Subject: robot arm for our machine-tending cells

Hello,

We build cells that load and unload lathes and milling machines, and want a six-axis industrial robot arm of our own to put in them. We expect to need 800 a year. The arm's factory cost, without the cabinet, should stay near 9,000 dollars.

It has to carry 10 kg, gripper included, and reach 1,422 mm from its upright base axis to the wrist centre. Gripper and part may load the forearm's roll axis and the wrist's bending axis with 26 N m each, and the tool's own axis with 11 N m. The base should swing through at least 300°. To keep our cycle we need 180°/s on the three large axes, 350°/s on the next two and 600°/s at the tool. With the wrist straight, the last 500 mm must enter a machine through an opening 220 mm square, whichever way the forearm is rolled.

The arm bolts down with four M16 bolts on a 250 mm square. Tools fit ISO 9409-1-40-4-M6. Our hoist limits the arm to 150 kg.

Amplifiers and controller stand in a separate cabinet with a 200 V three-phase supply. The gripper needs 24 V at 0.7 A, five inputs, five outputs and air at 6 bar, picked up near the elbow. After a power cut the arm must stay where it is, and know its position when power returns.

Coolant splashes and swarf are normal. If an axis runs past its range at full speed, we accept a damaged part on the three large axes, but it must be replaceable from outside, with no gearbox opened and no casting damaged.

Regards,
Head of cell engineering

The designer's answer:

## What 10 kg at full reach asks of the shoulder

The worst static case is the whole arm level. I allow 10 kg for the lower arm, 21 kg for the elbow with its drives and 11 kg for forearm and wrist.

- J2: 98 N × 1.272 m + 26 (payload) + 134 (elbow at 0.65 m) + 113 (forearm at 1.05 m) + 29 (lower arm at 0.3 m) = about 430 N m.
- J3: 98 × 0.672 + 26 + 49 + 10 = about 150 N m.
- J1 carries no weight, but accelerates about 60 kg m². At 1,225 N m that is 20 rad/s², or 225°/s in about 0.2 s before the motor's own inertia.

These masses are estimates, to be weighed.

## Dividing the reach

J2 stands 150 mm forward of J1 and 450 mm above the floor. The lower arm is 600 mm long, and the forearm runs 655 mm, 150 mm above J3. So the reach is 150 + 600 + √(150² + 655²) = 1,422 mm. Without the 150 mm offset, the J3 and J4 motors would occupy the same space.

| Question | Chosen | Alternative, and why it loses |
|---|---|---|
| J1 motor | Beside the axis, driving a hollow reducer | On the axis it blocks the cable way, and every cable must loop round a base that turns 340° |
| Weight on J2 | 500 N m reducer alone | A spring balancer adds mass and pivots to a joint that already holds 430 N m |
| Wrist motors | In forearm head and wrist | Behind the elbow they spare J2 about 12 N m, under 3% of its rating, but need nested shafts and bevel gears where the cables run |
| J4 and J5 reduction | Three spur stages each | Bought precision reducers have less play, but add two costly units; the price aim decides |
| Links beyond the turret | Cast aluminium | Iron is 2.6 times as heavy; the lower arm alone would add about 47 N m and leave J2 almost nothing |

## Six motors and their gearing

| Axis | Motor | Ratio | Axis speed | Motor speed / limit, rpm | Rated / peak, N m | Static need, N m |
|---|---|---|---|---|---|---|
| J1 | 1.2 kW | 125 | 225°/s | 4,690 / 5,000 | 490 / 1,225 | none |
| J2 | 1.2 kW | 125 | 205°/s | 4,260 / 5,000 | 500 / 1,250 | 430 |
| J3 | 0.6 kW | 144 | 225°/s | 5,380 / 6,000 | 230 / 612 | 150 |
| J4 | 0.6 kW | 85 | 420°/s | 5,920 / 6,000 | 50 / 100 | 26 plus the wrist's weight |
| J5 | 0.25 kW | 73 | 420°/s | 5,090 / 6,000 | 40 / 80 | 26 plus the wrist's weight |
| J6 | 0.15 kW | 50 | 700°/s | 5,830 / 6,000 | 14 / 40 | 11 |

J1 to J3 use bought cycloidal reducers whose main bearings also carry the links. J6 uses a bought strain wave unit with its own output bearing.

Every motor has a spring brake and a battery-backed absolute encoder. The J2 brake holds 9 N m × 125 = 1,120 N m.

## A wrist that passes the machine's door

The J5 motor lies across the forearm's head. Its gears run forward 140 mm under one side cover, so the head stays 172 mm wide and 110 mm high. Rolled, its farthest corner is 98 mm from the axis.

J4 and J5 share the same two pinion shafts and two wheels. Only the motor pinions and output gears differ. The last stage has 25° teeth, as it carries the full axis torque: 100 N m / 53 mm = 1.9 kN at J4 and 80 N m / 41 mm = 2.0 kN at J5.

Grinding the flanks would cost more than the play is worth in chuck loading. The teeth stay as quenched, and bores and journals are ground true to them. The price is play of up to about 8 minutes of arc at J4 and 11 at J5, or 0.32 mm at the flange face, 100 mm from J5.

Each output hangs on one crossed roller bearing. J4's is 60 × 90 × 13.

## Making 800 a year

Sand casting suits this number: patterns are cheap, and cores give hollow links. It asks for about 2° of draft and, on most machined faces, 3 mm of stock.

| Pieces | Material | Process |
|---|---|---|
| Base, turret | Ductile iron | Sand-cast, milled |
| Lower arm, elbow housing, forearm, wrist housing, J4, J5 and wrist cable covers | Aluminium A356, T6 | Sand-cast, milled |
| Gears and pinion shafts | 16MnCr5 | Hobbed, case-hardened, seats ground |
| J4 and J5 seal rings | 100Cr6 | Turned, hardened, ground |
| Cable pipe, J2 stop pins, tool flange | C45 | Turned; the pipe's seal track hardened and ground |
| Bearing retainers, J3 pressure ring | 42CrMo4 | Laser-cut, drilled or countersunk |
| J1 stop; J3 stop | S355 | Laser-cut; sawn and milled |
| Arm and elbow covers, wrist plate | Aluminium 5052 | Laser-cut; covers bent, plate milled |
| Shoulder cover, brackets, connector plate | S355 | Laser-cut, bent where needed |
| Cable liner; cable drum | Acetal; PA12 | Turned; printed |
| Wrist gasket | NBR | Die-cut |

Iron is right in base and turret, where its weight loads no lifting joint.

## Cables across turning joints

One connector on the back of the base takes power and signals. The harness rises through a 52 mm pipe in J1, loops to the lower arm, runs behind a flat cover and loops again to the elbow. There the tool socket and air outlet branch off. The wrist leads pass a standing liner inside J4. The J6 leads make three loose turns round a drum, so J5 winds them like a clock spring.

The two outer loops are tight, at about 24 and 35 mm of bending radius. Moving cable usually wants 7.5 times its diameter, 45 mm for the 6 mm ones here. The harness is therefore a wearing part. It carries 200 V, and a chafed core could make a link live if the earth core beside it has broken too. So at each service the earth is measured from the base's terminal to every link. A bend test of both loops, still to be run, sets when the harness is changed, before any core fails. The arm isn't released without it.

## Stops meant to bend before the castings break

J1 meets a 20 × 15 mm steel post at 171°. Full speed brings ½ × 60 × 3.9² = 460 J, which bends that post, yielding at 530 N m, by some 50° even with the motor off. The striker overlaps it by 14 mm and may ride over. J2 meets rubber buffers on steel pins about 2° beyond its range. J3 meets a 9 mm post 0.6° beyond. All are screwed on from outside. A 15 mm rubber buffer stops J5; whether it takes the payload's 19 J without harm is to be worked out.

J4 and J6 have no hard stop. None of the arm's own cables crosses J6, but an overrun of J4 would twist the wrist leads, and one of J6 the gripper's cable and hose, which come from the elbow.

## Building and servicing

1. Bolt the J1 reducer and pipe to the base, add the centre gear and lower the turret over them.
2. Bolt the J2 and J3 reducers to the lower arm, then bolt it to the turret through the J2 motor's opening. The motor goes in last. The elbow follows in the same way.
3. Build forearm and wrist on the bench, with the J4 cover, and slide them onto the elbow as one unit.
4. Thread the harness, close the covers, grease, and zero each axis on its witness marks.

The encoder cells are changed behind a cap on the base.

## Verdict against the brief

| Target | Verdict |
|---|---|
| 10 kg | Met by calculation; J2 uses 86% of its rating |
| Reach 1,422 mm | Met, 1,422 mm |
| Wrist 26, 26 and 11 N m | Met, rated 50, 40 and 14 N m |
| Base swing 300° | Met, 340° |
| 180, 350 and 600°/s | Met; lowest values 205, 420 and 700°/s |
| 220 mm opening | Met, 196 mm across the swept corners |
| 150 kg | Met, 130 kg |
| Floor bolts and tool flange | Met: four M16 holes on a 250 mm square, four M6 on a 40 mm circle |
| 200 V; gripper supply near the elbow | Met: 200 V motors; 12-pin socket and 6 mm air hose |
| Hold and remember position | Met by encoder cells and brakes, which at J3 to J6 hold 430, 250, 73 and 32 N m, above each rating |
| Coolant and swarf | Missed at the base, which coolant can enter by the J1 pipe and the connector plate; the gearboxes, closed by lip seals, O-rings and sealant, are to be tested |
| Overrun on J1 and J2 | Not shown: J1's post may let the striker past, and J2's pins are still to be checked; both to be tested |
| Overrun on J3 | Missed at the folded end: the post has only about 0.7° in which to bend before the J5 cover strikes the shoulder hub |
| Overrun on J4 to J6 | Missed on J4, which has no stop to save the wrist leads, and on J6, which has none to save the gripper's cable and hose; J5's buffer to be worked out and tested |
| 9,000 dollars | Not costed; served by spur trains with shared parts, unground teeth, sand castings and sheet covers; due before release |

One trade-off remains: the play at J4 and J5. The tight cable loops stay open, as does the end of J3's fold, where the controller must keep the forearm off turret and lower arm.

The model below has none of the following yet, and all hold up its release:

1. End J3's range and its stop face earlier at the folded end, by the angle the post needs to bend at full speed. Still to be worked out are that angle, which costs some fold, and whether the post stops the arm before it folds flat, with the motor pushing on at up to 612 N m.
2. Give J4 and J6 a screwed-on stop with a rubber buffer each, sized for full speed. Fixed stops cut their travel to under 180° each way. Still to be worked out are each buffer's force and stroke, and where stop and buffer fit.
3. Widen both outer cable loops, or take cable rated for 24 mm.
4. Strengthen J1's post and deepen its overlap. Size it, and check J2's pins, with the motor pushing on.
5. Seal the J1 pipe's mouth and the connector plate.

design.py (build123d, millimetres) builds the pieces and their assembly, and ends with product, the parts list, where each made piece names the folder of its shop programs. Its other words: bodies: what moves as one, the first standing still; joins: how the copies of a body hold; joints: a tree, each at 0 in the pose drawn; couples: gears, screws, belts and cables; order: each copy with the way it comes from, and how far; show: about six seconds of the product at work; stands: false if it is held, hung or bolted down; mounted: what a wall, door or bench holds; yearly: how many are made in a year; spec: the ratings, loads, sizes and flows of such a product; drives: what moves each axis; tools: tool points with their payload; harnesses: wires and cables with their ends, holds and runs, cut to length. Part 1 of 5:

FILE: design.py
"""Six-axis industrial robot arm: 10 kg payload, 1,422 mm reach, solid wrist.

Each link is drawn in its own frame with x forward, y to the left and z up when all axes are at zero.
A sketch square to Z has (x, y), one square to Y has (x, z), and one square to X has (y, z); a third number rounds that corner.
"""
import math
from collections import namedtuple
from functools import cache

from build123d import *


# ---- Axes
SHOULDER = (150, 450)  # J2: forward of J1, above the floor
ARM_LENGTH = 600
ELBOW_OFFSET = 150
FOREARM_LENGTH = 655
FLANGE_FACE = 100
J2_ANGLE, J3_ANGLE, J5_ANGLE = -45, -15.5, -80
J1_TRAVEL, J4_TRAVEL, J5_TRAVEL, J6_TRAVEL = 170, 200, 140, 360  # each way
J2_RANGE = (-90, 160)
J3_RANGE = (-90, 200)  # against the lower arm; the controller counts against the horizontal, and keeps that within -175 to 270

# ---- Shop allowances
STOCK = 3  # on cast faces that are machined
DRAFT = 2
LEAD_IN = 0.5
PLAY, BOUGHT_PLAY = 0.04, 0.02  # comes off a turned pilot, and off the h7 pilot of a motor or reducer
HUB_PLAY = 0.1  # the lower arm's seats centre no gearing, and are milled so much over size
TIGHT, BEARING_TIGHT, DOWEL_TIGHT = 0.03, 0.01, 0.02  # interference under a wheel, under an inner ring (k5), and round a pressed dowel
END_PLAY = 0.3  # of a shaft between two bearing seats
PUSH_FIT = 0.01  # comes off a ground journal or pilot that goes in by hand (g6)
PITCH = {3: 0.5, 4: 0.7, 5: 0.8, 6: 1, 8: 1.25, 10: 1.5, 12: 1.75}
TAP_DRILL = {3: 2.5, 4: 3.3, 5: 4.2, 6: 5, 8: 6.8, 10: 8.5, 12: 10.2}
CLEAR = {3: 3.4, 4: 4.5, 5: 5.5, 6: 6.6, 8: 9, 10: 11, 12: 13.5, 16: 18}
SINK = {3: 6, 4: 8, 5: 9.5, 6: 11, 8: 14, 10: 17.5, 12: 20}  # counterbores
KEYS = {8: (2, 8, 1), 12: (4, 12, 1.8), 14: (3, 8, 1.4), 16: (5, 16, 2.3)}  # DIN 6885 keys by shaft: width, length, depth in the hub; the short 14 seat takes a smaller one
DOWEL, BIG_DOWEL = (4, 12), (8, 20)
DIAMONDS, DIAMOND_FLANK = {4: (3.96, 0.7), 8: (7.94, 1.6)}, 30  # diamond pins by shank: the head's diameter and the width of its two lands; slope of the flats beside these
CORD, GROOVE = 2, (2.7, 1.55)  # O-rings and their face grooves
GLAND_CORD, GLAND = 1.5, (1.15, 1.9)  # an O-ring round a pilot, and its recess
BONDED_SEALS = {6: (6.7, 11, 1), 8: (8.7, 14, 1), 10: (10.7, 16, 1.5)}  # under a screw's head: bore, outside, thickness
COUNTERSINK = {3: 6.72, 4: 8.96}  # ISO 10642
SHEET = 3
MARK = 2  # each joint has two witness marks, which stand in line at its zero


def polar(radius, angle, centre=(0, 0)):
    return (centre[0] + radius * math.cos(math.radians(angle)), centre[1] + radius * math.sin(math.radians(angle)))


def ring(circle, count, first=0, centre=(0, 0)):
    return [polar(circle / 2, first + k * 360 / count, centre) for k in range(count)]


def grid(across, up, centre=(0, 0)):
    return [(centre[0] + a * across / 2, centre[1] + b * up / 2) for a, b in ((1, 1), (-1, 1), (-1, -1), (1, -1))]


def oblong(u0, u1, v0, v1, radius=0):
    return [(u0, v0, radius), (u1, v0, radius), (u1, v1, radius), (u0, v1, radius)]


def square(side, radius=0, centre=(0, 0)):
    return [(u, v, radius) for u, v in grid(side, side, centre)]


def both_sides(half):
    """An outline that is symmetric about its first axis, from its lower half."""
    return [*half, *[(c[0], -c[1], *c[2:]) for c in reversed(half) if c[1]]]


def octagon(side, flat, radius=2):
    return both_sides([(-side / 2, -flat / 2, radius), (-flat / 2, -side / 2, radius), (flat / 2, -side / 2, radius), (side / 2, -flat / 2, radius)])


def heading(a, b):
    return math.degrees(math.atan2(b[1] - a[1], b[0] - a[0]))


# ---- Servo motors: square flange, pilot, bolt circle; shaft: diameter, shoulder and end, counted from the flange; seal: outside of the shaft seal
Motor = namedtuple("Motor", "side flat flange length pilot pilot_length circle screw shaft shoulder end cap cap_length o_ring seal")
LARGE_MOTOR = Motor(130, 56, 12, 160, 110, 5, 145, 8, 16, 12, 34, 90, 30, 115, 30)
MEDIUM_MOTOR = Motor(90, 34, 9, 128, 80, 4, 100, 6, 12, 8, 25, 78, 30, 82, 24)
J5_MOTOR = Motor(60, 25, 6, 82, 50, 3, 70, 5, 8, 15, 26.5, 40, 20, 52, 19)
J6_MOTOR = J5_MOTOR._replace(length=64, cap=38)
SHAFT_THREAD = (10, 12)  # on the large motor's end

# ---- Base
FOOT, FOOT_HEIGHT, FOOT_WEB, FOOT_PAD, FLOOR_BOLTS = 283, 15, 8, 88, 250
BASE_TOP, BASE_BACK, BASE_WALL, BASE_CEILING = 215, -100, 10, 190
BASE_LOW = both_sides([(-107, -98, 14), (-76, -129, 20), (74, -129, 90), (141, -64, 20)])
BASE_HIGH = both_sides([(-102, -80, 14), (-76, -103, 20), (60, -103, 80), (137, -22, 20)])
BASE_WINDOW = oblong(-66, 66, 38, 184, 12)
PLATE = oblong(-80, 80, 28, 192, 8)
PLATE_THICK = 4
PLATE_SCREWS = [(y, z) for y in (-73, 73) for z in (36, 110, 184)]
CONNECTOR_AT, CONNECTOR_CUTOUT, CONNECTOR_SCREWS = (-38, 128), (35, 86), (32, 103)  # heavy-duty housing, size 16 B
BATTERY_AT, BATTERY_CASE, BATTERY_SCREWS = (27, 76), 60, 62
CELL_SIZE, CELL_PITCH = (26, 50), 27.5  # IEC R14
BACK_BOSSES, BACK_BOSS_D = [(-104, 54), (104, 54)], 24
AIR_IN_AT, AIR_HOLE, EARTH_AT = (-44, 54), 14, BACK_BOSSES[0]  # air inlet, and the terminal for the plant's earth
EARTH_BAR_AT, EARTH_BAR, EARTH_WAYS, EARTH_PITCH = (-12.5, 77), (8, 70, 8), 8, 6
EARTH_BAR_SCREWS = ring(60, 2, 90, EARTH_BAR_AT)
LOCK_WASHER = (8, 4.3, 0.5)  # DIN 6798 A
BOARD_AT, BOARD, BOARD_SCREWS, STANDOFF = (24, 147), (72, 62, 1.6), (64, 54), 8
BRACKET_SCREWS, BRACKET_TIE, BRACKET_OFF = [(-10, -42), (10, -42)], 68, 17  # cable bracket, from its upright
J1_BRACKET_SCREWS, BASE_BRACKET_SEAT, BASE_TIE = [(x, y - BRACKET_OFF) for x, y in BRACKET_SCREWS], BASE_CEILING + 2, 122

# ---- J1: hollow cycloidal reducer, centre gear and cable pipe
J1_SEAT, J1_CASE_BOTTOM, J1_CASE_TOP, J1_PILOT_TOP = 212, 220, 265, 273
J1_CARRIER_D, J1_CASE_D, J1_PILOT_D = 176, 222, 182
J1_REDUCER_RATIO = 32.54
J1_CARRIER_BOLTS, J1_CARRIER_HEADS, J1_BOLT_BOSSES = ring(134, 6), 254, 179
J1_CASE_BOLTS, J1_CASE_HEADS = [p for p in ring(202, 10) if abs(p[1]) > 1], 300
J1_WELL_BOLTS, J1_DRY_BOLTS = J1_CASE_BOLTS[1:3], [J1_CASE_BOLTS[0], *J1_CASE_BOLTS[3:]]  # two lie in the grease under the motor
J1_CARRIER_DOWEL, J1_CASE_DOWEL = polar(62, 30), polar(103, 180)
J1_MODULE, J1_PINION_TEETH, CENTRE_TEETH = 1.5, 26, 100
J1_MOTOR_AT, J1_MOTOR_SEAT = (0, J1_MODULE * (J1_PINION_TEETH + CENTRE_TEETH) / 2), 359
CENTRE_GEAR_LEVEL, CENTRE_GEAR_WIDTH, CENTRE_GEAR_BORE, CENTRE_GEAR_SCREWS = 290, 14, 70, ring(100, 6)
CENTRE_BEARING, CENTRE_BEARING_LEVEL = (80, 100, 10), 306
WAVE_WASHER = (99, 93, 0.5, 1.4)  # outside, bore, thickness, height; over the bearing's outer ring it takes up the scatter of the stack
J1_SEAL, J1_SEAL_TOP = (60, 80, 8), 325
PIPE_BORE, PIPE_PILOT, PIPE_FLANGE, PIPE_SCREWS, PIPE_TOP = 52, 66, (92, 4), ring(82, 4, 45), 341
PIPE_D, PIPE_TRACK, PIPE_CONE, PIPE_WAY = 61, 312, (2, 5.5), 62  # the seal's track is ground from this level up, and a cone leads the lip onto it
PIPE_RING, J1_INNER_RING, J1_CARRIER_RING, J1_CASE_RING = 69, 105, 155, 184
J1_CRANK_WAYS, J1_CRANK_WAY_D = ring(134, 2, 150), 18  # the grease passes down the reducer's crank bearings
J1_DRAIN = J1_CRANK_WAYS[0]
J1_OUTLET = (J1_DRAIN[1], 201)
Stop = namedtuple("Stop", "thick wide high post foot root screw screws")  # a post on a wider foot; root: the radius between them
STOP_PLAY = 0.4  # of the foot in its pocket, whose walls take the blow off the screws
J1_STOP, J1_STOP_SEAT, J1_STOP_LEVEL = Stop(15, 32, 100, 20, 45, 5, 8, [(0, 13), (0, 33)]), 121, 170
J1_MARK_ANGLE = 225

# ---- Turret
TURRET_SKIRT, TURRET_TOP, SHOULDER_TOP = 277, 327, 532
TURRET_DISC = [(0, J1_CASE_TOP - STOCK), (112, J1_CASE_TOP - STOCK), (112.5, TURRET_SKIRT, 3), (127, TURRET_SKIRT), (126, 292, 10), (115, TURRET_TOP + STOCK), (0, TURRET_TOP + STOCK)]
SHOULDER_WALL = [(44, 284, 14), (156, 284, 14), (231, 390, 14), (231, 518, 14), (215, SHOULDER_TOP, 14), (85, SHOULDER_TOP, 14), (69, 518, 14), (69, 440, 30), (44, 405, 20)]
SHOULDER_FACE, SHOULDER_RIM = -35, 27
SHOULDER_RIB = [(96, 285, 4), (155, 285, 11), (230, 391, 6), (217, 398, 6), (149, 303, 6), (96, 303, 4)]
TURRET_LUGS, LUG_FACE = [(-53, 291), (53, 291)], 124  # take the transport brackets
REAR_LUG, REAR_LUG_TOP = oblong(-143, -100, -20, 20, 8), 320
STRIKER, STRIKER_END = oblong(-139, -104, -9.5, 9.5, 4), 256  # meets the J1 stop
J1_MOTOR_PAD = [(x, y, r) for (x, y), r in zip(grid(LARGE_MOTOR.side + 4, LARGE_MOTOR.side + 4, J1_MOTOR_AT), (14, 14, 14, 26))]
J1_GREASE_PORT, J1_PORT_FACE = (0, 306), 139
J1_WELL, J1_WELL_TOP, J1_WELL_STEP, J1_WELL_FLOOR = 46, 334, J1_CASE_HEADS - BONDED_SEALS[10][2], 286
EYEBOLT_AT, REAR_EYEBOLT_AT = (180, -16), (-130, 0)
EYEBOLT_PAD, EYEBOLT_PAD_TOP = oblong(148, 206, -32, -1, 6), 535
EYEBOLT_SEAT = EYEBOLT_PAD_TOP - 1.5
DRESS_PACK_AT = (157, -16)  # tapped for the user's cable clamp
PIPE_COLLAR, PIPE_COLLAR_TOP = 76, 336  # keeps what lands on the deck out of the gap round the pipe
BRACKET_PAD, TURRET_BRACKET_SEAT = oblong(-22, 22, -69, -34, 6), PIPE_TOP + 2
J2_OUTLET, J2_OUTLET_BOSS, J2_OUTLET_FACE, J2_OUTLET_FLOOR = (182, 368), (26, 20), SHOULDER_RIM + 3, -24
J2_GREASE_WAY, J2_GREASE_WAY_D = [(50, -8), (88, -22)], 6  # from the room under the motor to the outlet: radius and y of each end
BUFFER, BUFFER_RADIUS, BUFFER_ANGLES = (32, 29), 104, (255, 215)
STOP_PIN, BUFFER_SOCKET, BUFFER_COLLAR, BUFFER_HEADS = 20, 32, (26, 3), 23.5
BUFFERS = [polar(BUFFER_RADIUS, a, SHOULDER) for a in BUFFER_ANGLES]
SHOULDER_COVER_SCREWS, SHOULDER_COVER_SIDE, SHOULDER_TIE, FOOT_TIE = [(-14, -91), (8, -91)], -72, (18, -152), (-37, -123)

# ---- J2 and J3: cycloidal reducers, counted from the carrier's face; the case is bolted to the lower arm
Reducer = namedtuple("Reducer", "neck body flange pilot body_from flange_from flange_to length bore bolts screws screw dowel module input_teeth crank_teeth face carrier_ring case_ring")
J2_REDUCER = Reducer(122, 136, 160, 130, 6, 30, 42, 66, 32, ring(88, 12, 15), ring(148, 18), 6, (0, 30), 1, 17, 53, 10, 110, 133)
J3_REDUCER = Reducer(95, 114, 134, 106, 9, 34, 45, 55, 24, ring(60, 9, 270), ring(124, 18), 5, (0, 36), 0.7, 17, 61, 8, 82, 110)
RING_PINS = 40
J2_MOTOR_SEAT, J3_MOTOR_SEAT = 0, -26
DRIVE_WALL, J2_RECESS, J3_RECESS = 32, 18, 20  # motor seat to carrier seat, and to the floor that the carrier's bolts press on
PRESSURE_RING = (79.4, 38, 5)  # outside, bore, thickness; spreads the J3 bolts' nine times 45 kN over the aluminium, at 140 MPa
J2_SEAT, J3_SEAT = J2_MOTOR_SEAT - DRIVE_WALL, J3_MOTOR_SEAT - DRIVE_WALL
CRANK_GAP = 1
DRAW_NUT = (13, 36)  # across flats, length

# ---- Lower arm
J2_HUB_FACE, J3_HUB_FACE = J2_SEAT - J2_REDUCER.flange_to, J3_SEAT - J3_REDUCER.flange_to
J2_HUB_BACK, J3_HUB_BACK, ARM_INSIDE, ARM_OUTSIDE = -135, -154, -123, -192
ARM_PLAN = (84, 57, 72, 205, 480)  # shoulder radius, half the shank, elbow radius, ends of the shank
ARM_FLANK, FLANK_SLOPE = (91, 82, 87, 205, 480), 20  # the same for the sloping flanks, where they would meet the shoulder face
ARM_SIDE = [(J2_HUB_FACE + STOCK, -100), (J2_HUB_FACE + STOCK, 88, 20), (ARM_INSIDE, 198, 60), (ARM_INSIDE, 472, 60), (J3_HUB_FACE + STOCK, 526, 15), (J3_HUB_FACE + STOCK, 700),
            (-124, 700), (J3_HUB_BACK, 628, 20), (J3_HUB_BACK, 580, 20), (ARM_OUTSIDE - 2, 528, 20), (ARM_OUTSIDE - 2, 203, 20), (J2_HUB_BACK, 4, 60), (J2_HUB_BACK, -100)]
HUB_SCOOP = [(0, 0), (60, 0, 10), (118, 45), (0, 45)]  # round the J2 axis, out from the back of the hub
ARM_HOLLOW = [(-90, 88, 8), (-130, 196, 40), (-130, 490, 8), (-151, 490, 8), (-151, 200, 20), (-127, 88, 8)]
ARM_HOLLOW_WIDTH, ARM_WINDOWS, ARM_WINDOW_D = 84, (162, 300, 440), 45
CHANNEL, CHANNEL_FLOOR, CHANNEL_KNEE, CHANNEL_SLOPE = 39, -157, 196, 13
ARM_TIES, ARM_LOW_TIE, TOP_TIE_LEAN = (245, 475, 536), 52, 12
J2_PAD, J3_PAD = (92, 122, 24, -52), (76, 100, 33.5, -78)  # stop pads: radii, half the angle, face
ARM_COVER_SCREWS = [(x, z) for z in (206, 514) for x in (-28, 28)]
ARM_COVER_HOLES = [*[(x, z) for z in (225, 499) for x in (-28, 28)], (-30, 536), (19, 547)]  # for further ties
J2_GREASE_PORTS = [(-40, 0), (40, 0)]
ARM_EARTH_AT, ARM_EARTH_FACE = (0, 350), CHANNEL_FLOOR - 3

# ---- Spur trains of J4 and J5, module 1, counted from the face of the wall that holds the output bearing
PINION_TEETH, J4_PINION_TEETH, FIRST_TEETH, SECOND_TEETH, J4_TEETH, J5_TEETH = 18, 20, 68, 76, 106, 82
LOWER_ROW, UPPER_ROW = (4.5, 15), (16, 24)
WALL_BEARING = LID_BEARING = (10, 26, 8)  # 1.96 kN static; at peak torque the second shaft puts 1.22 kN on its lid bearing
LID_LEVEL = 25
WHEEL_SEAT, OUTPUT_HEADS, RETAINER_THICK, SEAL_LIP, CLAMP_GAP = 14, 9.5, 4, 1.2, 0.2
OUTPUT_PILOT, LID_COLLAR, RING_STEP = 7, LID_LEVEL - END_PLAY, 1  # the seat of a seal ring is one step larger than the bearing's
Retainer = namedtuple("Retainer", "bore outside circle screw length shaft turn")  # shaft, turn: how far off the second shaft stands, and in which direction
J4_FIRST_CENTRES, J5_FIRST_CENTRES, SECOND_CENTRES = (J4_PINION_TEETH + FIRST_TEETH) / 2, (PINION_TEETH + FIRST_TEETH) / 2, (PINION_TEETH + SECOND_TEETH) / 2
CLOCKING_SLOT, SLOT_CUTTER = (7, DOWEL[0] + 0.06, 6.5), 3  # length, width, depth; an output gear is centred by its pilot alone, and clocked by one dowel in this radial slot

# ---- Elbow housing and J4
ELBOW_SIDE = -61
J4_AXIS = (0, ELBOW_OFFSET)
ELBOW_PLATE = [(-55, -60, 34), (52, -60, 30), (112, -4, 10), (112, 190, 4), (94, 190, 4), (30, 86, 10), (-55, 86, 6)]
ELBOW_SHELF, SHELF_END, SHELF_TOP, SHELF_BRACKET = oblong(-53, 104, 70, 86, 6), 62, 82, (40, 7)
ELBOW_POCKETS = [([(56, -40, 8), (103, 1, 8), (103, 62, 8), (56, 62, 8)], -34), ([(46, 93, 5), (89, 93, 6), (89, 163, 5)], -49)]  # in the plate's inner side, with their floors
GEARBOX_POCKET = oblong(-18, 56, 92, 221, 10)
J3_OUTLET, J3_OUTLET_FACE = (-37, 0), -53
GEARBOX_BACK, GEARBOX_FRONT, J4_COVER_HEADS, J4_COVER_FRONT = 95, 165, 171, 174
GEARBOX = [(-70, 114, 10), (-26, 70, 10), (112, 70, 12), (140, 98, 12), (140, 152, 12), (62, 230, 12), (-24, 230, 10), (-70, 180, 10)]
GEAR_ROOM = [(-58, 126, 40), (-24, 92, 40), (58, 92, 6), (72, 78, 30), (104, 78, 30), (126, 100, 30), (126, 163, 12), (102, 172, 5), (78, 197, 30), (24, 208, 40), (-24, 208, 40), (-58, 174, 40)]
J4_COVER_BOSS = [(-55, 127, 50), (-23, 95, 50), (106, 95, 16), (106, 148, 16), (30, 205, 50), (-23, 205, 50), (-55, 173, 50)]
J4_COVER_SCREWS = [(-62, 118), (-22, 78), (45, 78), (133, 106), (101, 182), (56, 221), (-20, 221), (-62, 176)]
J4_COVER_DOWELS = [(-42, 200), (133, 140)]
J4_GREASE_PORTS = [(88, 87), (68, 187), (-50, 184)]
J4_JACKING_HOLES = [(9, 86), (9, 214), (-63, 147)]  # short screws keep them clean; long ones press the cover off
J4_WALL = 152
J4_RETAINER = Retainer(82, 110, 98, 4, 12, (PINION_TEETH + J4_TEETH) / 2, 5)
J4_SECOND_AT = polar(J4_RETAINER.shaft, J4_RETAINER.turn, J4_AXIS)
J4_FIRST_AT = polar(SECOND_CENTRES, -56, J4_SECOND_AT)
J4_MOTOR_AT = polar(J4_FIRST_CENTRES, 56, J4_FIRST_AT)  # the pinion passes the second wheel, so the motor comes off a closed gearbox
J4_BEARING, J4_SEAL, TAIL_SEAL, CABLE_BORE = (60, 90, 13, 74.2, 4.9), (68, 82, 7), (28, 40, 7), 22  # the bearing stands 900 N m; J3's peak torque puts 460 on it, and the J3 stop 660
J4_GEAR_SCREWS, J4_GEAR_DOWEL = ring(40, 8, 22.5), (20, 0)
TAIL_WALL, TAIL_SEAT, TAIL_SEAL_LEVEL, TAIL_END = 114, 117, 119, 120
LINER_BORE, LINER_BACK, LINER_FRONT, GROMMET = 17, 70, 201, (19, 10, 8)
J3_STOP_RADIUS, J3_STOP_ANGLE, J3_STOP_PITCH, J3_STOP_SEAT = 87, 35, 30, ELBOW_SIDE + 8
J3_STOP = Stop(20, 45, 36, 9, 9, 4, 6, ring(J3_STOP_PITCH, 2, 90))
J3_STOP_AT = polar(J3_STOP_RADIUS, J3_STOP_ANGLE)
J3_OVERRUN, STOP_FACE_CUT, STOP_FACE_FLOOR = 0.6, (50, 30), J3_STOP_SEAT - J3_STOP.high - 2  # the post meets a milled face of the arm's pad this many degrees beyond the range
ELBOW_BRACKET_SCREWS, ELBOW_TIE = [(103, 34), (103, 58)], (158, -88, 88)
CHIN_FOOT, CHIN_SLOPE, CHIN_LENGTH = (80, -41), 43, 116
CHIN_SCREWS, CHIN_LUG, CHIN_SOCKET, CHIN_AIR = [(14, 21), (42, 21)], (92, 47), (106, 20), (72, 19)  # up the sloping cover and in from it
*ELBOW_COVER_SCREWS, ELBOW_LUG_AT, TOOL_SOCKET_AT, AIR_OUT_AT = [polar(inward, CHIN_SLOPE + 90, polar(up, CHIN_SLOPE, CHIN_FOOT)) for up, inward in (*CHIN_SCREWS, CHIN_LUG, CHIN_SOCKET, CHIN_AIR)]
ELBOW_LUG_FACE, TOOL_SOCKET_HOLE = 84, 16

# ---- Forearm and J5
J5_AXIS = (FOREARM_LENGTH, 0)
TUBE_D, TUBE_WALL, TUBE_FROM, TUBE_TO = 92, 4.5, 176, 470
ROOT_BORE, ROOT_THREADS, ROOT_BOSS = 25, 174, 197  # the gear screws take hold behind the stub, and so keep it pressed
J5_WALL, J5_JOINT, CHEEK_INSIDE, CHEEK_BOSS, FAR_SIDE, FORK_ROOT = -55, -72, -44, -39, 44, 555
CHEEK_BOSS_D, WRIST_SWEEP = 73, 178
J5_CASE = both_sides([(418, 0, 14), (444, -29, 40), (484, -53, 40), (680, -53, 24), (705, -36, 20)])
J5_CROWN = both_sides([(452, 0, 8), (470, -18, 24), (497, -33, 24), (684, -33, 10), (697, -24, 10)])
J5_COVER_EDGE, J5_COVER_TOP, J5_COVER_CREASE, J5_COVER_HEADS, J5_PORT_FACE = -80, -92, 636, -77, -88
J5_COVER_NOSE, J5_NOSE_PORT_FACE = -88.5, -87  # the crown steps down over the output gear
# head of the forearm: x, near side, half its flat, half the height, far side, half its flat
HEAD_ROWS = [(384, -41, 12, 41, 41, 12), (424, -68, 5, 47, 44, 17), (486, -69, 46, 55, FAR_SIDE + STOCK, 46), (526, -69, 46, 55, FAR_SIDE + STOCK, 46), (FORK_ROOT, -69, 42, 50, FAR_SIDE + STOCK, 38)]
HEAD_ROOM = both_sides([(440, -37, 8), (486, -48, 20), (526, -48, 20), (549, -44, 8)])
HEAD_WINDOW = both_sides([(448, -15, 8), (481, -34, 8), (549, -34, 8)])
STRAP_SCREWS, STRAP_SEAT, STRAP_TIE = [(463, -5.5), (463, 5.5)], -9, 434
J5_POCKET = both_sides([(482, -31, 9), (530, -41, 20), (668, -41, 20)])
J5_COVER_SCREWS = both_sides([(440, 0), (483, -43), (553, -47), (615, -47), (690, -35)])
J5_COVER_DOWELS = [(462, 0), (584, 46)]
J5_GREASE_PORTS = [(505, -24), (505, 24)]
J5_RETAINER = Retainer(58, 81, 72, 3, 10, (PINION_TEETH + J5_TEETH) / 2, 180)
J5_SECOND_AT = polar(J5_RETAINER.shaft, J5_RETAINER.turn, J5_AXIS)
J5_FIRST_AT = polar(SECOND_CENTRES, 180, J5_SECOND_AT)
J5_MOTOR_AT, J5_MOTOR_SEAT = polar(J5_FIRST_CENTRES, 180, J5_FIRST_AT), -43
J5_BEARING, J5_SEAL = (40, 65, 10, 52, 3.8), (48, 58, 4)
J5_GEAR_SCREWS, J5_GEAR_DOWEL, J5_GEAR_PILOT = ring(28, 6), (0, 14.5), 16
J5_BUFFER, J5_BUFFER_STUD = (20, 15), (5, 6)  # in the root of the fork
WRIST_PLATE = both_sides([(430, -12, 8), (480, -47, 14), (530, -47, 14), (572, -34, 30), (606, -34, 30), (639, -50, 12), (696, -30, 10)])  # carries the cable cover on the far side
WRIST_HOOD = both_sides([(446, -15, 12), (484, -34, 12), (532, -34, 12), (570, -20, 20), (598, -20, 20), (638, -35, 34), (690, -35, 34)])
WRIST_PLATE_THICK, GASKET_THICK, HOOD_FLANGE, HOOD_WALL, HOOD_TOP = 8, 1.2, 5, 4, 80
GASKET_SPACER = (9, 5.3, 1)  # ISO 7092 M5; the screws bear on these, with the gasket squeezed to their thickness
WRIST_COVER_SCREWS, WRIST_NOSE_SCREWS = [*grid(34, 81, (507, 0)), (438, 0)], [(x, side * z) for x, z in ((594, 27), (642, 41), (688, 24)) for side in (-1, 1)]
WRIST_PLATE_SCREWS, WRIST_PLATE_HEADS, WRIST_PLATE_DOWELS = ring(81, 2, 90, (507, 0)), FAR_SIDE + 3.5, [(464, 30), (538, -39)]
PLATE_TIE, PLATE_TIE_TURN = (544.5, 14), -20
J6_PLUGS, CLIP_AT, CLIP, CLIP_REACH = 577, (611, -2), (5.2, 1.2, 8), 8  # clip: bore, strap, width

# ---- Wrist and J6
WRIST_WIDTH, WRIST_FRONT, WRIST_RECESS = 84, 39, -38
WRIST_SIDE = both_sides([(-54, -24, 10), (-22, -43, 20), (WRIST_FRONT + STOCK + 1, -43)])
WRIST_ROOM = both_sides([(-48, -21, 4), (-27, -33, 4), (60, -33)])
LEAD_WAY_AT, LEAD_WAY, LEAD_CHANNEL = (8, 0), 18, oblong(26, 36.5, -8, 8, 3)  # the J6 motor's leads leave through the far pivot
DRUM, DRUM_FLAT, DRUM_TURN, DRUM_TIE, DRUM_HEADS = (28, 22), 5.5, 55, 18, 9  # they rise along the flat of a drum, are tied to its rim and coiled round it
DRUM_ANGLES = (165, 235)
DRUM_SCREWS = [polar(7, angle) for angle in DRUM_ANGLES]
J6_FLANGE, J6_CASE_D, J6_CASE_END, J6_OUTPUT_D, J6_OUTPUT_FACE, J6_RATIO = 10, 85, 86, 68, 87, 50
J6_SCREWS, J6_DOWELS = grid(69, 69), [(0, -37.5), (0, 37.5)]
FLANGE_RIM, FLANGE_SCREWS, FLANGE_PILOT = (67, 4), ring(58.5, 6, 30), 32
TOOL_SPIGOT, TOOL_RECESS, TOOL_CIRCLE = 50, 25, 40  # ISO 9409-1-40-4-M6


# ---- Sketches and features
def point(axis, u, v, level):
    return Vector({"X": (level, u, v), "Y": (u, level, v), "Z": (u, v, level)}[axis[-1]])


def way(side):
    return 1 if side[0] == "+" else -1


def plane(axis, level):
    return {"X": Plane.YZ.offset(level), "Y": Plane.XZ.offset(-level), "Z": Plane.XY.offset(level)}[axis[-1]]


def seat(side, at, level, turn=0):
    """A place whose z looks toward that side; its x is turned from the sketch's first axis."""
    return Plane(point(side, *at, level), point(side, *polar(1, turn), 0), point(side, 0, 0, way(side))).location


def corner_arcs(corners):
    """For each corner: where its arc starts, its middle, its end and its centre, and the angle that it turns through."""
    arcs = []
    for before, here, after in zip([corners[-1], *corners], corners, [*corners[1:], corners[0]]):
        radius, come, go = (*here, 0)[2], heading(before, here), heading(here, after)
        turn = (go - come + 180) % 360 - 180
        back, inward = radius * math.tan(math.radians(abs(turn) / 2)), math.copysign(90, turn)
        start = polar(-back, come, here)
        centre = polar(radius, come + inward, start)
        arcs.append((start, polar(radius, come - inward + turn / 2, centre), polar(back, go, here), centre, turn))
    return arcs


def inset(corners, amount):
    """An anticlockwise outline moved inward."""
    moved = []
    for before, here, arc in zip([corners[-1], *corners], corners, corner_arcs(corners)):
        radius, turn = (*here, 0)[2], arc[4]
        corner = polar(amount / math.cos(math.radians(turn / 2)), heading(before, here) + 90 + turn / 2, here)
        moved.append((*corner, radius and max(radius - amount * math.copysign(1, turn), 0.5)))
    return moved


def outline(corners, on=Plane.XY):
    arcs = corner_arcs(corners)
    with BuildSketch(on) as sketch:
        with BuildLine():
            for (start, middle, end, *_), following in zip(arcs, [*arcs[1:], arcs[0]]):
                if math.dist(start, end) > 1e-6:
                    ThreePointArc(start, middle, end)
                if math.dist(end, following[0]) > 1e-6:
                    Line(end, following[0])
        make_face()
    return sketch.sketch


def pad(axis, corners, start, end, draft=0, edge=0):
    """An outline extruded from start to end, narrowing by its draft, with the far edge rounded."""
    along = point(axis, 0, 0, math.copysign(1, end - start))
    with BuildPart() as part:
        if draft:
            narrow = inset(corners, abs(end - start) * math.tan(math.radians(draft)))
            loft([outline(corners, plane(axis, start)), outline(narrow, plane(axis, end))], ruled=True)
        else:
            extrude(outline(corners, plane(axis, start)), abs(end - start), along)
        if edge:
            fillet(part.faces().sort_by(Axis((0, 0, 0), along))[-1].edges(), edge)
    return part.part


def turned(profile):
    """A profile of (radius, z) revolved about Z."""
    with BuildPart() as part:
        revolve(outline(profile, Plane.XZ), Axis.Z)
    return part.part


def boss(axis, at, d, start, end, draft=0, edge=0):
    length = abs(end - start)
    tip = d / 2 - length * math.tan(math.radians(draft))
    return seat("+-"[end < start] + axis[-1], at, start, 17) * turned([(0, 0), (d / 2, 0), (tip, length, edge), (0, length)])


def stepped(outside, inside=(), nose=(LEAD_IN, LEAD_IN)):
    """The profile of a turned piece from rows of (diameter, from, to), with a lead-in on each free end and mouth. nose: depth and length of the one on the upper end."""
    def side(rows, out, last):
        line = [p for d, start, end in rows for p in ((d / 2, start), (d / 2, end))]
        (r0, z0), (r1, z1) = line[0], line[-1]
        return [(r0 - out * LEAD_IN, z0), (r0, z0 + LEAD_IN), *line[1:-1], (r1, z1 - last[1]), (r1 - out * last[0], z1)]
    return side(outside, 1, nose) + (side(inside, -1, (LEAD_IN, LEAD_IN))[::-1] if inside else [(0, outside[-1][2]), (0, outside[0][1])])


def eased(d):
    """A bought unit's h7 pilot, for an H7 seat of this size."""
    return d - BOUGHT_PLAY


BACKLASH = 0.05  # of the module, off each gear
Teeth = namedtuple("Teeth", "module count start end angle", defaults=(20,))


def wrist_teeth(count, start, end, last_stage=False):
    """The last stage carries the axis' whole torque, and has the stouter teeth of 25 degrees."""
    return Teeth(1, count, start, end, 25 if last_stage else 20)


def tooth_gaps(teeth):
    """What the hob takes from a blank: involute teeth, one of them on +x."""
    pitch, angle = teeth.module * teeth.count / 2, math.radians(teeth.angle)
    base, root, beyond = pitch * math.cos(angle), pitch - 1.25 * teeth.module, pitch + 1.1 * teeth.module
    spans = [(root, pitch), (pitch, beyond)] if teeth.count <= J4_PINION_TEETH else [(root, beyond)]

    def flank(radius, middle, hand):
        pressure = math.acos(min(base / radius, 1))
        half = teeth.module * (math.pi / 2 - BACKLASH) / (2 * pitch) + math.tan(angle) - angle - math.tan(pressure) + pressure
        return polar(radius, middle + hand * math.degrees(half))

    step = 360 / teeth.count
    with BuildLine() as tooth:
        for hand in (-1, 1):
            for low, high in spans:
                ThreePointArc(*[flank(r, 0, hand) for r in (low, (low + high) / 2, high)])
        Line(flank(beyond, 0, -1), flank(beyond, 0, 1))
        Line(flank(root, 0, 1), flank(root, step, -1))
    with BuildPart() as gaps:
        with BuildSketch(Plane.XY.offset(teeth.start)):
            Circle(beyond + 1)
            with BuildLine():
                add([tooth.line.rotate(Axis.Z, k * step) for k in range(teeth.count)])
            make_face(mode=Mode.SUBTRACT)
        extrude(amount=teeth.end - teeth.start)
    return gaps.part


# A machined feature. side: where the tool comes from; top and floor: levels along that axis; cored: the hole that is there before.
Cut = namedtuple("Cut", "kind name side top floor d at cored", defaults=(0, (), 0))


def faced(name, side, level, corners, stock=STOCK):
    return Cut("face", name, side, level + way(side) * stock, level, at=corners)


def pocket(name, side, top, floor, corners):
    return Cut("pocket", name, side, top, floor, at=corners)


def ledge(name, side, top, floor, corners, root):
    """A pocket with a radius between its wall and its floor."""
    return Cut("ledge", name, side, top, floor, root, corners)


def recess(name, side, top, floor, d, at, cored=0):
    return Cut("recess", name, side, top, floor, d, at, cored)


def bored(name, side, top, floor, d, at, cored=0):
    """An H7 seat with a lead-in."""
    return Cut("bore", name, side, top, floor, d, at, cored)


def spigot(name, side, top, floor, d, at, cleared):
    return Cut("spigot", name, side, top, floor, d, at, cleared)


def drilled(name, side, top, floor, d, at):
    return Cut("drill", name, side, top, floor, d, at)


def sunk(name, side, top, floor, d, at):
    return Cut("sink", name, side, top, floor, d, at)


def tapped(name, side, top, depth, d, at):
    return Cut("tap", name, side, top, top - way(side) * depth, d, at)


def dowelled(name, side, top, at, dowel=DOWEL):
    return Cut("ream", name, side, top, top - way(side) * (dowel[1] / 2 + 0.5), dowel[0], at)


def pinned(name, side, top, at, dowel=DOWEL):
    """The holes that the dowels are pressed into."""
    return dowelled(name, side, top, at, (dowel[0] - DOWEL_TIGHT, dowel[1]))


def marked(joint, side, level, at):
    return drilled(f"{joint} witness mark", side, level + way(side) / 2, level - way(side) / 2, MARK, [at])


def notched(top, floor, d, angle):
    """The witness mark in the rim of a reducer's case."""
    return sunk("witness mark", "+Z", top, floor, MARK, [polar(d / 2, angle)])


def pilot_hole(cut):
    """Diameter and full depth of the drill that goes before a tap or a reamer."""
    depth = abs(cut.top - cut.floor)
    if cut.kind == "tap":
        return TAP_DRILL[cut.d], depth + 3 * PITCH[cut.d]
    return (round(cut.d) - 0.2, depth + 1) if cut.kind == "ream" else (cut.d, depth)


def cut_profile(cut):
    r, depth = cut.d / 2, abs(cut.top - cut.floor)
    if cut.kind == "spigot":
        return [(r, -depth), (cut.cored / 2, -depth), (cut.cored / 2, 0), (r - LEAD_IN, 0), (r, -LEAD_IN)]
    if cut.kind == "bore":
        return [(0, -depth), (r, -depth), (r, -LEAD_IN), (r + LEAD_IN, 0), (0, 0)]
    if cut.kind in ("recess", "sink"):
        return [(0, -depth), (r, -depth), (r, 0), (0, 0)]
    drill, full = pilot_hole(cut)
    step = [(drill / 2, -depth), (r, -depth)] if drill < cut.d else []
    return [(0, -full - 0.3 * drill), (drill / 2, -full), *step, (r, 0), (0, 0)]


def cut_solids(cut):
    if cut.kind in ("face", "pocket", "slot"):
        return [pad(cut.side, cut.at, cut.floor, cut.top + way(cut.side) * (cut.kind == "face"))]
    if cut.kind == "ledge":
        return [pad(cut.side, cut.at, cut.top, cut.floor, edge=cut.d)]
    if cut.kind == "island":
        with BuildPart() as moat:
            add(pad(cut.side, inset(cut.at, -cut.d), cut.floor, cut.top))
            add(pad(cut.side, cut.at, cut.floor, cut.top), mode=Mode.SUBTRACT)
        return [moat.part]
    tool = turned(cut_profile(cut))
    return [seat(cut.side, at, cut.top, 17) * tool for at in cut.at]


def machine(cuts):
    """Takes these features from the part that is being built."""
    if cuts:
        add([solid for cut in cuts for solid in cut_solids(cut)], mode=Mode.SUBTRACT)


def retainer_screws(retainer, turn=0, at=(0, 0)):
    return ring(retainer.circle, 12, turn + 15, at)


def key_outline(shaft, middle):
    width, length, _ = KEYS[shaft]
    return [(y, z, width / 2) for y, z in grid(width, length, (0, middle))]


def keyseat(shaft, middle):
    width, _, depth = KEYS[shaft]
    top = shaft / 2 + depth - 0.2
    return Cut("slot", "keyseat", "+X", top, top - width, width, key_outline(shaft, middle))


def case_dowel(reducer):
    return (0, reducer.screws[0][0])


# ---- Base
@cache
def base_casting():
    with BuildPart() as base:
        loft([outline(BASE_LOW, plane("Z", -STOCK)), outline(BASE_HIGH, plane("Z", BASE_TOP + STOCK))], ruled=True)
        fillet(base.faces().sort_by(Axis.Z)[-1].edges(), 6)
        add(pad("Z", oblong(-122, 118, -136, 136, 10), -STOCK, FOOT_WEB, DRAFT, 3))
        fillet(base.edges(Select.NEW), 3)
        for at in grid(FOOT - FOOT_PAD, FOOT - FOOT_PAD):
            add(pad("Z", square(FOOT_PAD, 16, at), -STOCK, FOOT_HEIGHT + 2, DRAFT, 3))
            fillet(base.edges(Select.NEW), 2.5)
        add(base_room(), mode=Mode.SUBTRACT)
        add(pad("X", oblong(PLATE[0][0], PLATE[1][0], -STOCK, BASE_CEILING + 1), BASE_BACK + 1, BASE_BACK + BASE_WALL))
        for at in J1_CARRIER_BOLTS:  # keep the bolts' holes blind
            add(boss("Z", at, 26, BASE_CEILING + 1, J1_BOLT_BOSSES, 8, 3))
        add(pad("Z", oblong(94, 132, -25, 25, 8), BASE_CEILING + 1, J1_STOP_LEVEL - 8, DRAFT, 3))  # behind the pocket of the stop
        add([boss("X", at, BACK_BOSS_D, BASE_BACK + 22, BASE_BACK - STOCK, DRAFT) for at in BACK_BOSSES])
        add(pad("X", BASE_WINDOW, BASE_BACK + 15, BASE_BACK - 10), mode=Mode.SUBTRACT)
        add(boss("Z", (0, 0), PIPE_FLANGE[0] + 8, BASE_CEILING - 1, BASE_TOP + 5, DRAFT), mode=Mode.SUBTRACT)
    return base.part


def base_room():
    share = (BASE_CEILING + STOCK) / (BASE_TOP + 2 * STOCK)
    ceiling = [tuple(a + (b - a) * share for a, b in zip(low, high)) for low, high in zip(BASE_LOW, BASE_HIGH)]
    with BuildPart() as room:
        loft([outline(inset(BASE_LOW, BASE_WALL), plane("Z", -STOCK)), outline(inset(ceiling, BASE_WALL), plane("Z", BASE_CEILING))], ruled=True)
        fillet(room.faces().sort_by(Axis.Z)[-1].edges(), 3.5)
    return room.part


J1_STOP_POCKET = J1_STOP.wide + STOP_PLAY
BASE_CUTS = [
    faced("sole", "-Z", 0, square(FOOT + 2)),
    faced("top", "+Z", BASE_TOP, oblong(-104, 139, -105, 105)),
    bored("J1 carrier seat", "+Z", BASE_TOP, J1_SEAT, J1_CARRIER_D, [(0, 0)], PIPE_FLANGE[0]),
    tapped("J1 carrier bolts", "+Z", J1_SEAT, 21, 12, J1_CARRIER_BOLTS),
    pinned("J1 carrier dowel", "+Z", J1_SEAT, [J1_CARRIER_DOWEL], BIG_DOWEL),
    drilled("J1 grease drain", "+Z", J1_SEAT, J1_OUTLET[1] - 2, 7.8, [J1_DRAIN]),
    pocket("J1 stop pocket", "+X", J1_STOP_SEAT + J1_STOP.thick + STOCK, J1_STOP_SEAT, oblong(-J1_STOP_POCKET / 2, J1_STOP_POCKET / 2, J1_STOP_LEVEL, BASE_TOP + 10, 6.5)),
    tapped("J1 stop screws", "+X", J1_STOP_SEAT, 17, J1_STOP.screw, [(y, J1_STOP_LEVEL + z) for y, z in J1_STOP.screws]),
    marked("J1", "+Z", BASE_TOP, polar(J1_CASE_D / 2 + 3, J1_MARK_ANGLE)),
    drilled("floor bolt holes", "-Z", 0, FOOT_HEIGHT + 3, CLEAR[16], grid(FLOOR_BOLTS, FLOOR_BOLTS)),
    pocket("cable bracket seat", "-Z", J1_BOLT_BOSSES, BASE_BRACKET_SEAT, oblong(-23, 23, -73, -30, 11)),
    tapped("cable bracket screws", "-Z", BASE_BRACKET_SEAT, 12, 6, J1_BRACKET_SCREWS),
    sunk("floor bolt spot faces", "+Z", FOOT_HEIGHT + 2, FOOT_HEIGHT, 36, grid(FLOOR_BOLTS, FLOOR_BOLTS)),
    pocket("connector plate seat", "-X", BASE_BACK - 8, BASE_BACK, oblong(-120, 120, 22, 228, 11)),
    tapped("connector plate screws", "-X", BASE_BACK, 12, 5, PLATE_SCREWS),
    tapped("earth terminal", "-X", BASE_BACK, 9, 4, [EARTH_AT]),
    tapped("J1 grease outlet", "-X", BASE_BACK, 12, 8, [J1_OUTLET]),
    drilled("J1 grease way", "-X", BASE_BACK, J1_DRAIN[0], TAP_DRILL[8], [J1_OUTLET]),
]


def make_base():
    with BuildPart() as base:
        add(base_casting())
        machine(BASE_CUTS)
    return base.part


# ---- Turret
def drive_wall_cuts(name, at, motor_seat, depth, face, motor, reducer):
    """The wall between a motor and the carrier of its reducer. Its datum bore is made with the carrier's seat, and picked up for the motor's."""
    carrier_seat, heads = motor_seat - DRIVE_WALL, motor_seat - depth
    shifted = [(at[0] + u, at[1] + v) for u, v in (*reducer.bolts, reducer.dowel)]
    return [
        bored(f"{name} motor pilot", "+Y", motor_seat, heads, motor.pilot, [at], reducer.bore),
        tapped(f"{name} motor screws", "+Y", motor_seat, 2 * motor.screw + 1, motor.screw, ring(motor.circle, 4, 45, at)),
        bored(f"{name} carrier seat", "-Y", face, carrier_seat, reducer.neck, [at], reducer.bore),
        bored(f"{name} datum bore", "-Y", carrier_seat, heads + STOCK + 1, reducer.bore + 12, [at], reducer.bore),
        drilled(f"{name} carrier bolt holes", "-Y", carrier_seat, heads + 1, CLEAR[10], shifted[:-1]),
        pinned(f"{name} carrier dowel", "-Y", carrier_seat, shifted[-1:]),
    ]


PIPE_CORE = PIPE_WAY - 10

@cache
def turret_casting():
    with BuildPart() as turret:
        add(turned(TURRET_DISC))
        # shoulder wall, with a rim round the J2 motor and a rib under it
        add(pad("Y", SHOULDER_WALL, 0, SHOULDER_FACE - STOCK, DRAFT, 10))
        add(pad("Y", SHOULDER_WALL, 0, SHOULDER_RIM, DRAFT, 3))
        add(pad("Y", square(LARGE_MOTOR.side + 12, 12, SHOULDER), SHOULDER_RIM + 1, J2_MOTOR_SEAT + STOCK, DRAFT, 3), mode=Mode.SUBTRACT)
        with BuildPart():
            add(pad("Y", SHOULDER_RIB, 12, 66, DRAFT))
            add(pad("X", [(0, 270), (64, 270), (64, 305, 20), (24, 400), (0, 400)], 90, 240), mode=Mode.INTERSECT)
        add(pad("Z", EYEBOLT_PAD, SHOULDER_TOP - 6, EYEBOLT_PAD_TOP, DRAFT, 1.5))
        add(pad("Y", [(x, z, 6) for x, z in grid(*J2_OUTLET_BOSS, J2_OUTLET)], SHOULDER_RIM - 1, J2_OUTLET_FACE + 2, DRAFT, 1.5))
        # J1 motor pad and the belly round its pinion
        add(pad("Z", J1_MOTOR_PAD, J1_MOTOR_SEAT + STOCK, 320, DRAFT, 10))
        fillet(turret.edges(Select.NEW), 3)
        add(boss("Z", J1_MOTOR_AT, 80, 325, 280, DRAFT, 14))
        add(boss("Z", (0, 0), PIPE_COLLAR, TURRET_TOP, PIPE_COLLAR_TOP, 10, 2))
        add(pad("Z", BRACKET_PAD, TURRET_TOP, TURRET_BRACKET_SEAT + STOCK, DRAFT))
        add(boss("Y", J1_GREASE_PORT, 26, 110, J1_PORT_FACE + 2, DRAFT))
        add(pad("Z", REAR_LUG, TURRET_SKIRT - 3, REAR_LUG_TOP + 2, DRAFT, 3))
        add(pad("Z", STRIKER, TURRET_SKIRT - 2, STRIKER_END, DRAFT, 2))
        for x, _ in TURRET_LUGS:
            for hand in (-1, 1):
                add(pad("Y", oblong(x - 18, x + 18, TURRET_SKIRT + 1, 307, 6), hand * 88, hand * (LUG_FACE + STOCK), DRAFT))
                fillet(turret.edges(Select.NEW), 2)
        # cored: gear chamber, pinion well, pipe way and the way of the J2 input gear
        add(turned([(0, 255), (87, 255), (87, 276), (82, 281), (81, 308, 4), (0, 308)]), mode=Mode.SUBTRACT)
        add(boss("Z", (0, 0), 116, 309, CENTRE_BEARING_LEVEL - STOCK, 10))
        add(boss("Z", (0, 0), PIPE_CORE, 290, PIPE_TOP), mode=Mode.SUBTRACT)
        add(boss("Z", J1_MOTOR_AT, J1_WELL - 2 * STOCK, J1_MOTOR_SEAT + 5, J1_WELL_FLOOR + STOCK, 1.5, 3), mode=Mode.SUBTRACT)
        add(boss("Z", J1_MOTOR_AT, LARGE_MOTOR.pilot - 2 * STOCK, J1_MOTOR_SEAT + 5, J1_WELL_TOP, DRAFT, 6), mode=Mode.SUBTRACT)
        add(boss("Y", SHOULDER, LARGE_MOTOR.pilot - 2 * STOCK, 5, STOCK - J2_RECESS, DRAFT, 3), mode=Mode.SUBTRACT)
        add(boss("Y", SHOULDER, J2_REDUCER.bore + 8, 0, -45, DRAFT), mode=Mode.SUBTRACT)
    return turret.part


TURRET_CUTS = [
    recess("joint face", "-Z", STRIKER_END - 1, J1_CASE_TOP, J1_CASE_D + 5, [(0, 0)], 168),
    bored("J1 case pilot", "-Z", J1_CASE_TOP, J1_PILOT_TOP + 1, J1_PILOT_D, [(0, 0)], 172),
    recess("bearing boss", "-Z", CENTRE_BEARING_LEVEL - 4, CENTRE_BEARING_LEVEL, 122, [(0, 0)], PIPE_CORE),
    bored("centre bearing seat", "-Z", CENTRE_BEARING_LEVEL, J1_SEAL_TOP - J1_SEAL[2], CENTRE_BEARING[1], [(0, 0)], PIPE_CORE),
    bored("J1 seal seat", "-Z", J1_SEAL_TOP - J1_SEAL[2], J1_SEAL_TOP, J1_SEAL[1], [(0, 0)], PIPE_CORE),
    recess("pipe way", "-Z", J1_SEAL_TOP, PIPE_TOP + 2, PIPE_WAY, [(0, 0)], PIPE_CORE),
    pinned("J1 case dowel", "-Z", J1_CASE_TOP, [J1_CASE_DOWEL], BIG_DOWEL),
    pocket("J1 motor seat", "+Z", J1_MOTOR_SEAT + STOCK + 1, J1_MOTOR_SEAT, [(x, y, r if r > 20 else 10) for x, y, r in inset(J1_MOTOR_PAD, -0.5)]),
    bored("J1 motor pilot", "+Z", J1_MOTOR_SEAT, J1_MOTOR_SEAT - 7, LARGE_MOTOR.pilot, [J1_MOTOR_AT], 100),
    tapped("J1 motor screws", "+Z", J1_MOTOR_SEAT, 17, 8, ring(LARGE_MOTOR.circle, 4, 45, J1_MOTOR_AT)),
    recess("J1 pinion well", "+Z", J1_WELL_TOP + 1, J1_WELL_STEP, J1_WELL + 10, [J1_MOTOR_AT], 30),
    recess("foot of the well", "+Z", J1_WELL_STEP, J1_WELL_FLOOR, J1_WELL, [J1_MOTOR_AT]),
    sunk("turret bolt counterbores", "+Z", 338, J1_CASE_HEADS, SINK[10], J1_DRY_BOLTS),
    sunk("sealed bolt counterbores", "+Z", 338, J1_WELL_STEP, SINK[10], J1_WELL_BOLTS),
    drilled("turret bolt holes", "-Z", J1_CASE_TOP, J1_CASE_HEADS + 1, CLEAR[10], J1_CASE_BOLTS),
    pocket("cable bracket seat", "+Z", TURRET_BRACKET_SEAT + 4, TURRET_BRACKET_SEAT, inset(BRACKET_PAD, -6)),
    tapped("cable bracket screws", "+Z", TURRET_BRACKET_SEAT, 11.5, 6, J1_BRACKET_SCREWS),
    pocket("shoulder cover seat", "+Z", TURRET_TOP + 4, TURRET_TOP, oblong(-70, 38, -128, SHOULDER_COVER_SIDE + 2, 11)),
    tapped("shoulder cover screws", "+Z", TURRET_TOP, 11.5, 6, SHOULDER_COVER_SCREWS),
    sunk("rear eyebolt seat", "+Z", REAR_LUG_TOP + 12, REAR_LUG_TOP, 28, [REAR_EYEBOLT_AT]),
    tapped("rear eyebolt", "+Z", REAR_LUG_TOP, 20, 10, [REAR_EYEBOLT_AT]),
    sunk("eyebolt seat", "+Z", EYEBOLT_PAD_TOP + 4, EYEBOLT_SEAT, 28, [EYEBOLT_AT]),
    tapped("eyebolt", "+Z", EYEBOLT_SEAT, 20, 10, [EYEBOLT_AT]),
    tapped("dress pack mount", "+Z", EYEBOLT_PAD_TOP, 12, 8, [DRESS_PACK_AT]),
    pocket("shoulder face", "-Y", SHOULDER_FACE - 4, SHOULDER_FACE, oblong(30, 245, TURRET_TOP + 4, 548, 11)),
    bored("stop pin sockets", "-Y", SHOULDER_FACE, SHOULDER_FACE + BUFFER_SOCKET, STOP_PIN, BUFFERS),
    tapped("buffer bolts", "-Y", SHOULDER_FACE + BUFFER_SOCKET, 17, 8, BUFFERS),
    marked("J2", "-Y", SHOULDER_FACE, polar(J2_REDUCER.body / 2 + 3, 90, SHOULDER)),
    pocket("J2 motor seat", "+Y", SHOULDER_RIM + 6, J2_MOTOR_SEAT, square(LARGE_MOTOR.side + 3, 11, SHOULDER)),
    *drive_wall_cuts("J2", SHOULDER, J2_MOTOR_SEAT, J2_RECESS, SHOULDER_FACE, LARGE_MOTOR, J2_REDUCER),
    sunk("J2 outlet face", "+Y", J2_OUTLET_FACE + 3, J2_OUTLET_FACE, 16, [J2_OUTLET]),
    tapped("J2 grease outlet", "+Y", J2_OUTLET_FACE, 12, 8, [J2_OUTLET]),
    drilled("J2 outlet bore", "+Y", J2_OUTLET_FACE, J2_OUTLET_FLOOR, TAP_DRILL[8], [J2_OUTLET]),
    *[sunk("transport lug faces", side, way(side) * (LUG_FACE + 4), way(side) * LUG_FACE, 20, TURRET_LUGS) for side in ("-Y", "+Y")],
    *[tapped("transport lugs", side, way(side) * LUG_FACE, 14, 10, TURRET_LUGS) for side in ("-Y", "+Y")],
    sunk("grease port face", "+Y", J1_PORT_FACE + 3, J1_PORT_FACE, 20, [J1_GREASE_PORT]),
    tapped("J1 grease port", "+Y", J1_PORT_FACE, 22, 10, [J1_GREASE_PORT]),
]


def j2_grease_way():
    """Where the slanted hole starts, and how it runs."""
    start, end = [point("Y", *polar(radius, heading(SHOULDER, J2_OUTLET), SHOULDER), y) for radius, y in J2_GREASE_WAY]
    return start, end - start


def make_turret():
    start, run = j2_grease_way()
    with BuildPart() as turret:
        add(turret_casting())
        machine(TURRET_CUTS)
        add(Plane(start, z_dir=-run).location * turned(cut_profile(drilled("J2 grease way", "+Z", 0, -run.length, J2_GREASE_WAY_D, ()))), mode=Mode.SUBTRACT)
    return turret.part


# ---- Lower arm
def arm_plan(shoulder, shank, elbow, low, high):
    """Two round hubs, joined to a parallel shank by their tangents."""
    def corner(radius, distance):
        lean = math.asin(radius / math.hypot(shank, distance)) - math.atan2(shank, distance)
        return radius * math.tan(math.pi / 4 + lean / 2)
    front = [(corner(shoulder, low), -shoulder, shoulder), (shank, low, 150), (shank, high, 150), (corner(elbow, ARM_LENGTH - high), ARM_LENGTH + elbow, elbow)]
    return front + [(-x, z, r) for x, z, r in reversed(front)]


def stop_pad(sizes, centre, middle, root):
    inner, outer, half, face = sizes
    with BuildPart() as stop:
        with BuildSketch(plane("Y", face)) as sketch:
            with Locations(centre):
                Circle(outer)
                Circle(inner, mode=Mode.SUBTRACT)
            add(outline([centre, polar(2 * outer, middle - half, centre), polar(2 * outer, middle + half, centre)]), mode=Mode.INTERSECT)
            fillet(sketch.vertices(), 7)
        extrude(amount=face - root)
        fillet(stop.faces().sort_by(Axis.Y)[-1].edges(), 3)
    return stop.part


@cache
def lower_arm_casting():
    parting = J2_HUB_FACE + STOCK
    with BuildPart() as arm:
        add(pad("Y", arm_plan(*ARM_PLAN), parting + 1, ARM_OUTSIDE - 5, 1.5))
        add(pad("Y", arm_plan(*ARM_FLANK), parting + 2, ARM_OUTSIDE - 6, FLANK_SLOPE), mode=Mode.INTERSECT)
        side = pad("X", ARM_SIDE, -100, 100)
        add(side, mode=Mode.INTERSECT)
        skin = side.shell()
        fillet([e for e in arm.edges() if skin.distance_to(e @ 0.5) < 0.01 and not (e.geom_type == GeomType.LINE and abs((e % 0.5).X) > 0.99)], 5)
        add(seat("-Y", (0, 0), J2_HUB_BACK, 270) * turned(HUB_SCOOP), mode=Mode.SUBTRACT)
        add(stop_pad(J2_PAD, (0, 0), 90, -100))
        fillet(arm.edges(Select.NEW), 3)
        add(stop_pad(J3_PAD, (0, ARM_LENGTH), 270, -125))
        add(pad("Y", oblong(-CHANNEL / 2, CHANNEL / 2, 150, 640, 8), ARM_OUTSIDE - 4, CHANNEL_FLOOR, DRAFT, 6), mode=Mode.SUBTRACT)
        ramp = pad("Y", oblong(-CHANNEL / 2 - 1, CHANNEL / 2 + 1, -125, 4, 8), -50, -0.5, DRAFT, 6)
        add(Pos(0, CHANNEL_FLOOR, CHANNEL_KNEE - 10) * Rot(CHANNEL_SLOPE - 3, 0, 0) * ramp, mode=Mode.SUBTRACT)
        add(boss("Y", ARM_EARTH_AT, 17, CHANNEL_FLOOR, ARM_EARTH_FACE - 2, 20, 1))
        with BuildPart(mode=Mode.SUBTRACT) as hollow:
            add(pad("X", ARM_HOLLOW, -ARM_HOLLOW_WIDTH / 2, ARM_HOLLOW_WIDTH / 2))
            fillet(hollow.faces().filter_by(Axis.X).edges(), 6)
        for z in ARM_WINDOWS:
            add(boss("Y", (0, z), ARM_WINDOW_D + 2, -90, -136, DRAFT), mode=Mode.SUBTRACT)
        add(boss("Y", (0, 0), J2_REDUCER.pilot - 2 * STOCK, parting + 1, J2_HUB_BACK + 13, 5, 8), mode=Mode.SUBTRACT)
        add(boss("Y", (0, ARM_LENGTH), J3_REDUCER.pilot - 2 * STOCK, J3_HUB_FACE + 4, J3_HUB_BACK + 13, 5, 8), mode=Mode.SUBTRACT)
    return arm.part


def hub_cuts(name, z, face, reducer):
    depth = reducer.length - reducer.flange_to + CRANK_GAP + reducer.face + 3
    return [
        recess(f"{name} hub face", "+Y", face + STOCK + 1, face, reducer.flange + 12, [(0, z)], reducer.pilot - 10),
        bored(f"{name} case pilot", "+Y", face, face - depth, reducer.pilot + HUB_PLAY, [(0, z)], reducer.pilot - 14),
        tapped(f"{name} case screws", "+Y", face, 2 * reducer.screw + 3, reducer.screw, [(u, z + v) for u, v in reducer.screws]),
        pinned(f"{name} case dowel", "+Y", face, [(0, z + case_dowel(reducer)[1])]),
    ]


def j3_stop_face(end):
    """The pad's end, milled flat to the flank of the post as that stands in an overrun at this end of the range."""
    onward = math.copysign(1, end)
    angle = J3_STOP_ANGLE + end + onward * J3_OVERRUN
    middle = polar((J3_STOP.post - STOP_FACE_CUT[1]) / 2, angle + onward * 90, polar(J3_STOP_RADIUS, angle, (0, ARM_LENGTH)))
    return pocket("J3 stop face", "+Y", J3_PAD[3], STOP_FACE_FLOOR, [(*polar(along, angle + 90, polar(out, angle, middle)), 11) for out, along in grid(*STOP_FACE_CUT)])


LOWER_ARM_CUTS = [
    drilled("drain and fixture holes", "-Y", CHANNEL_FLOOR, ARM_INSIDE - 12, 6.8, [(0, z) for z in ARM_WINDOWS]),
    faced("cover seat", "-Y", ARM_OUTSIDE, oblong(-42, 42, 170, 540), 2),
    tapped("cover screws", "-Y", ARM_OUTSIDE, 12, 6, ARM_COVER_SCREWS),
    sunk("earth face", "-Y", ARM_EARTH_FACE - 2, ARM_EARTH_FACE, 18, [ARM_EARTH_AT]),
    tapped("earth screw", "-Y", ARM_EARTH_FACE, 11, 4, [ARM_EARTH_AT]),
    sunk("J2 grease port faces", "-Y", J2_HUB_BACK - 1, J2_HUB_BACK + 2, 28, J2_GREASE_PORTS),
    tapped("J2 grease ports", "-Y", J2_HUB_BACK + 2, 15, 10, J2_GREASE_PORTS),
    sunk("J3 grease port face", "-Y", J3_HUB_BACK - 2, J3_HUB_BACK + 2, 28, [(0, ARM_LENGTH)]),
    tapped("J3 grease port", "-Y", J3_HUB_BACK + 2, 15, 10, [(0, ARM_LENGTH)]),
    sunk("flank notches", "-Y", -150, -104, 28, [(-83, 62), (83, 62)]),
    *hub_cuts("J2", 0, J2_HUB_FACE, J2_REDUCER),
    *hub_cuts("J3", ARM_LENGTH, J3_HUB_FACE, J3_REDUCER),
    *[j3_stop_face(end) for end in J3_RANGE],
]
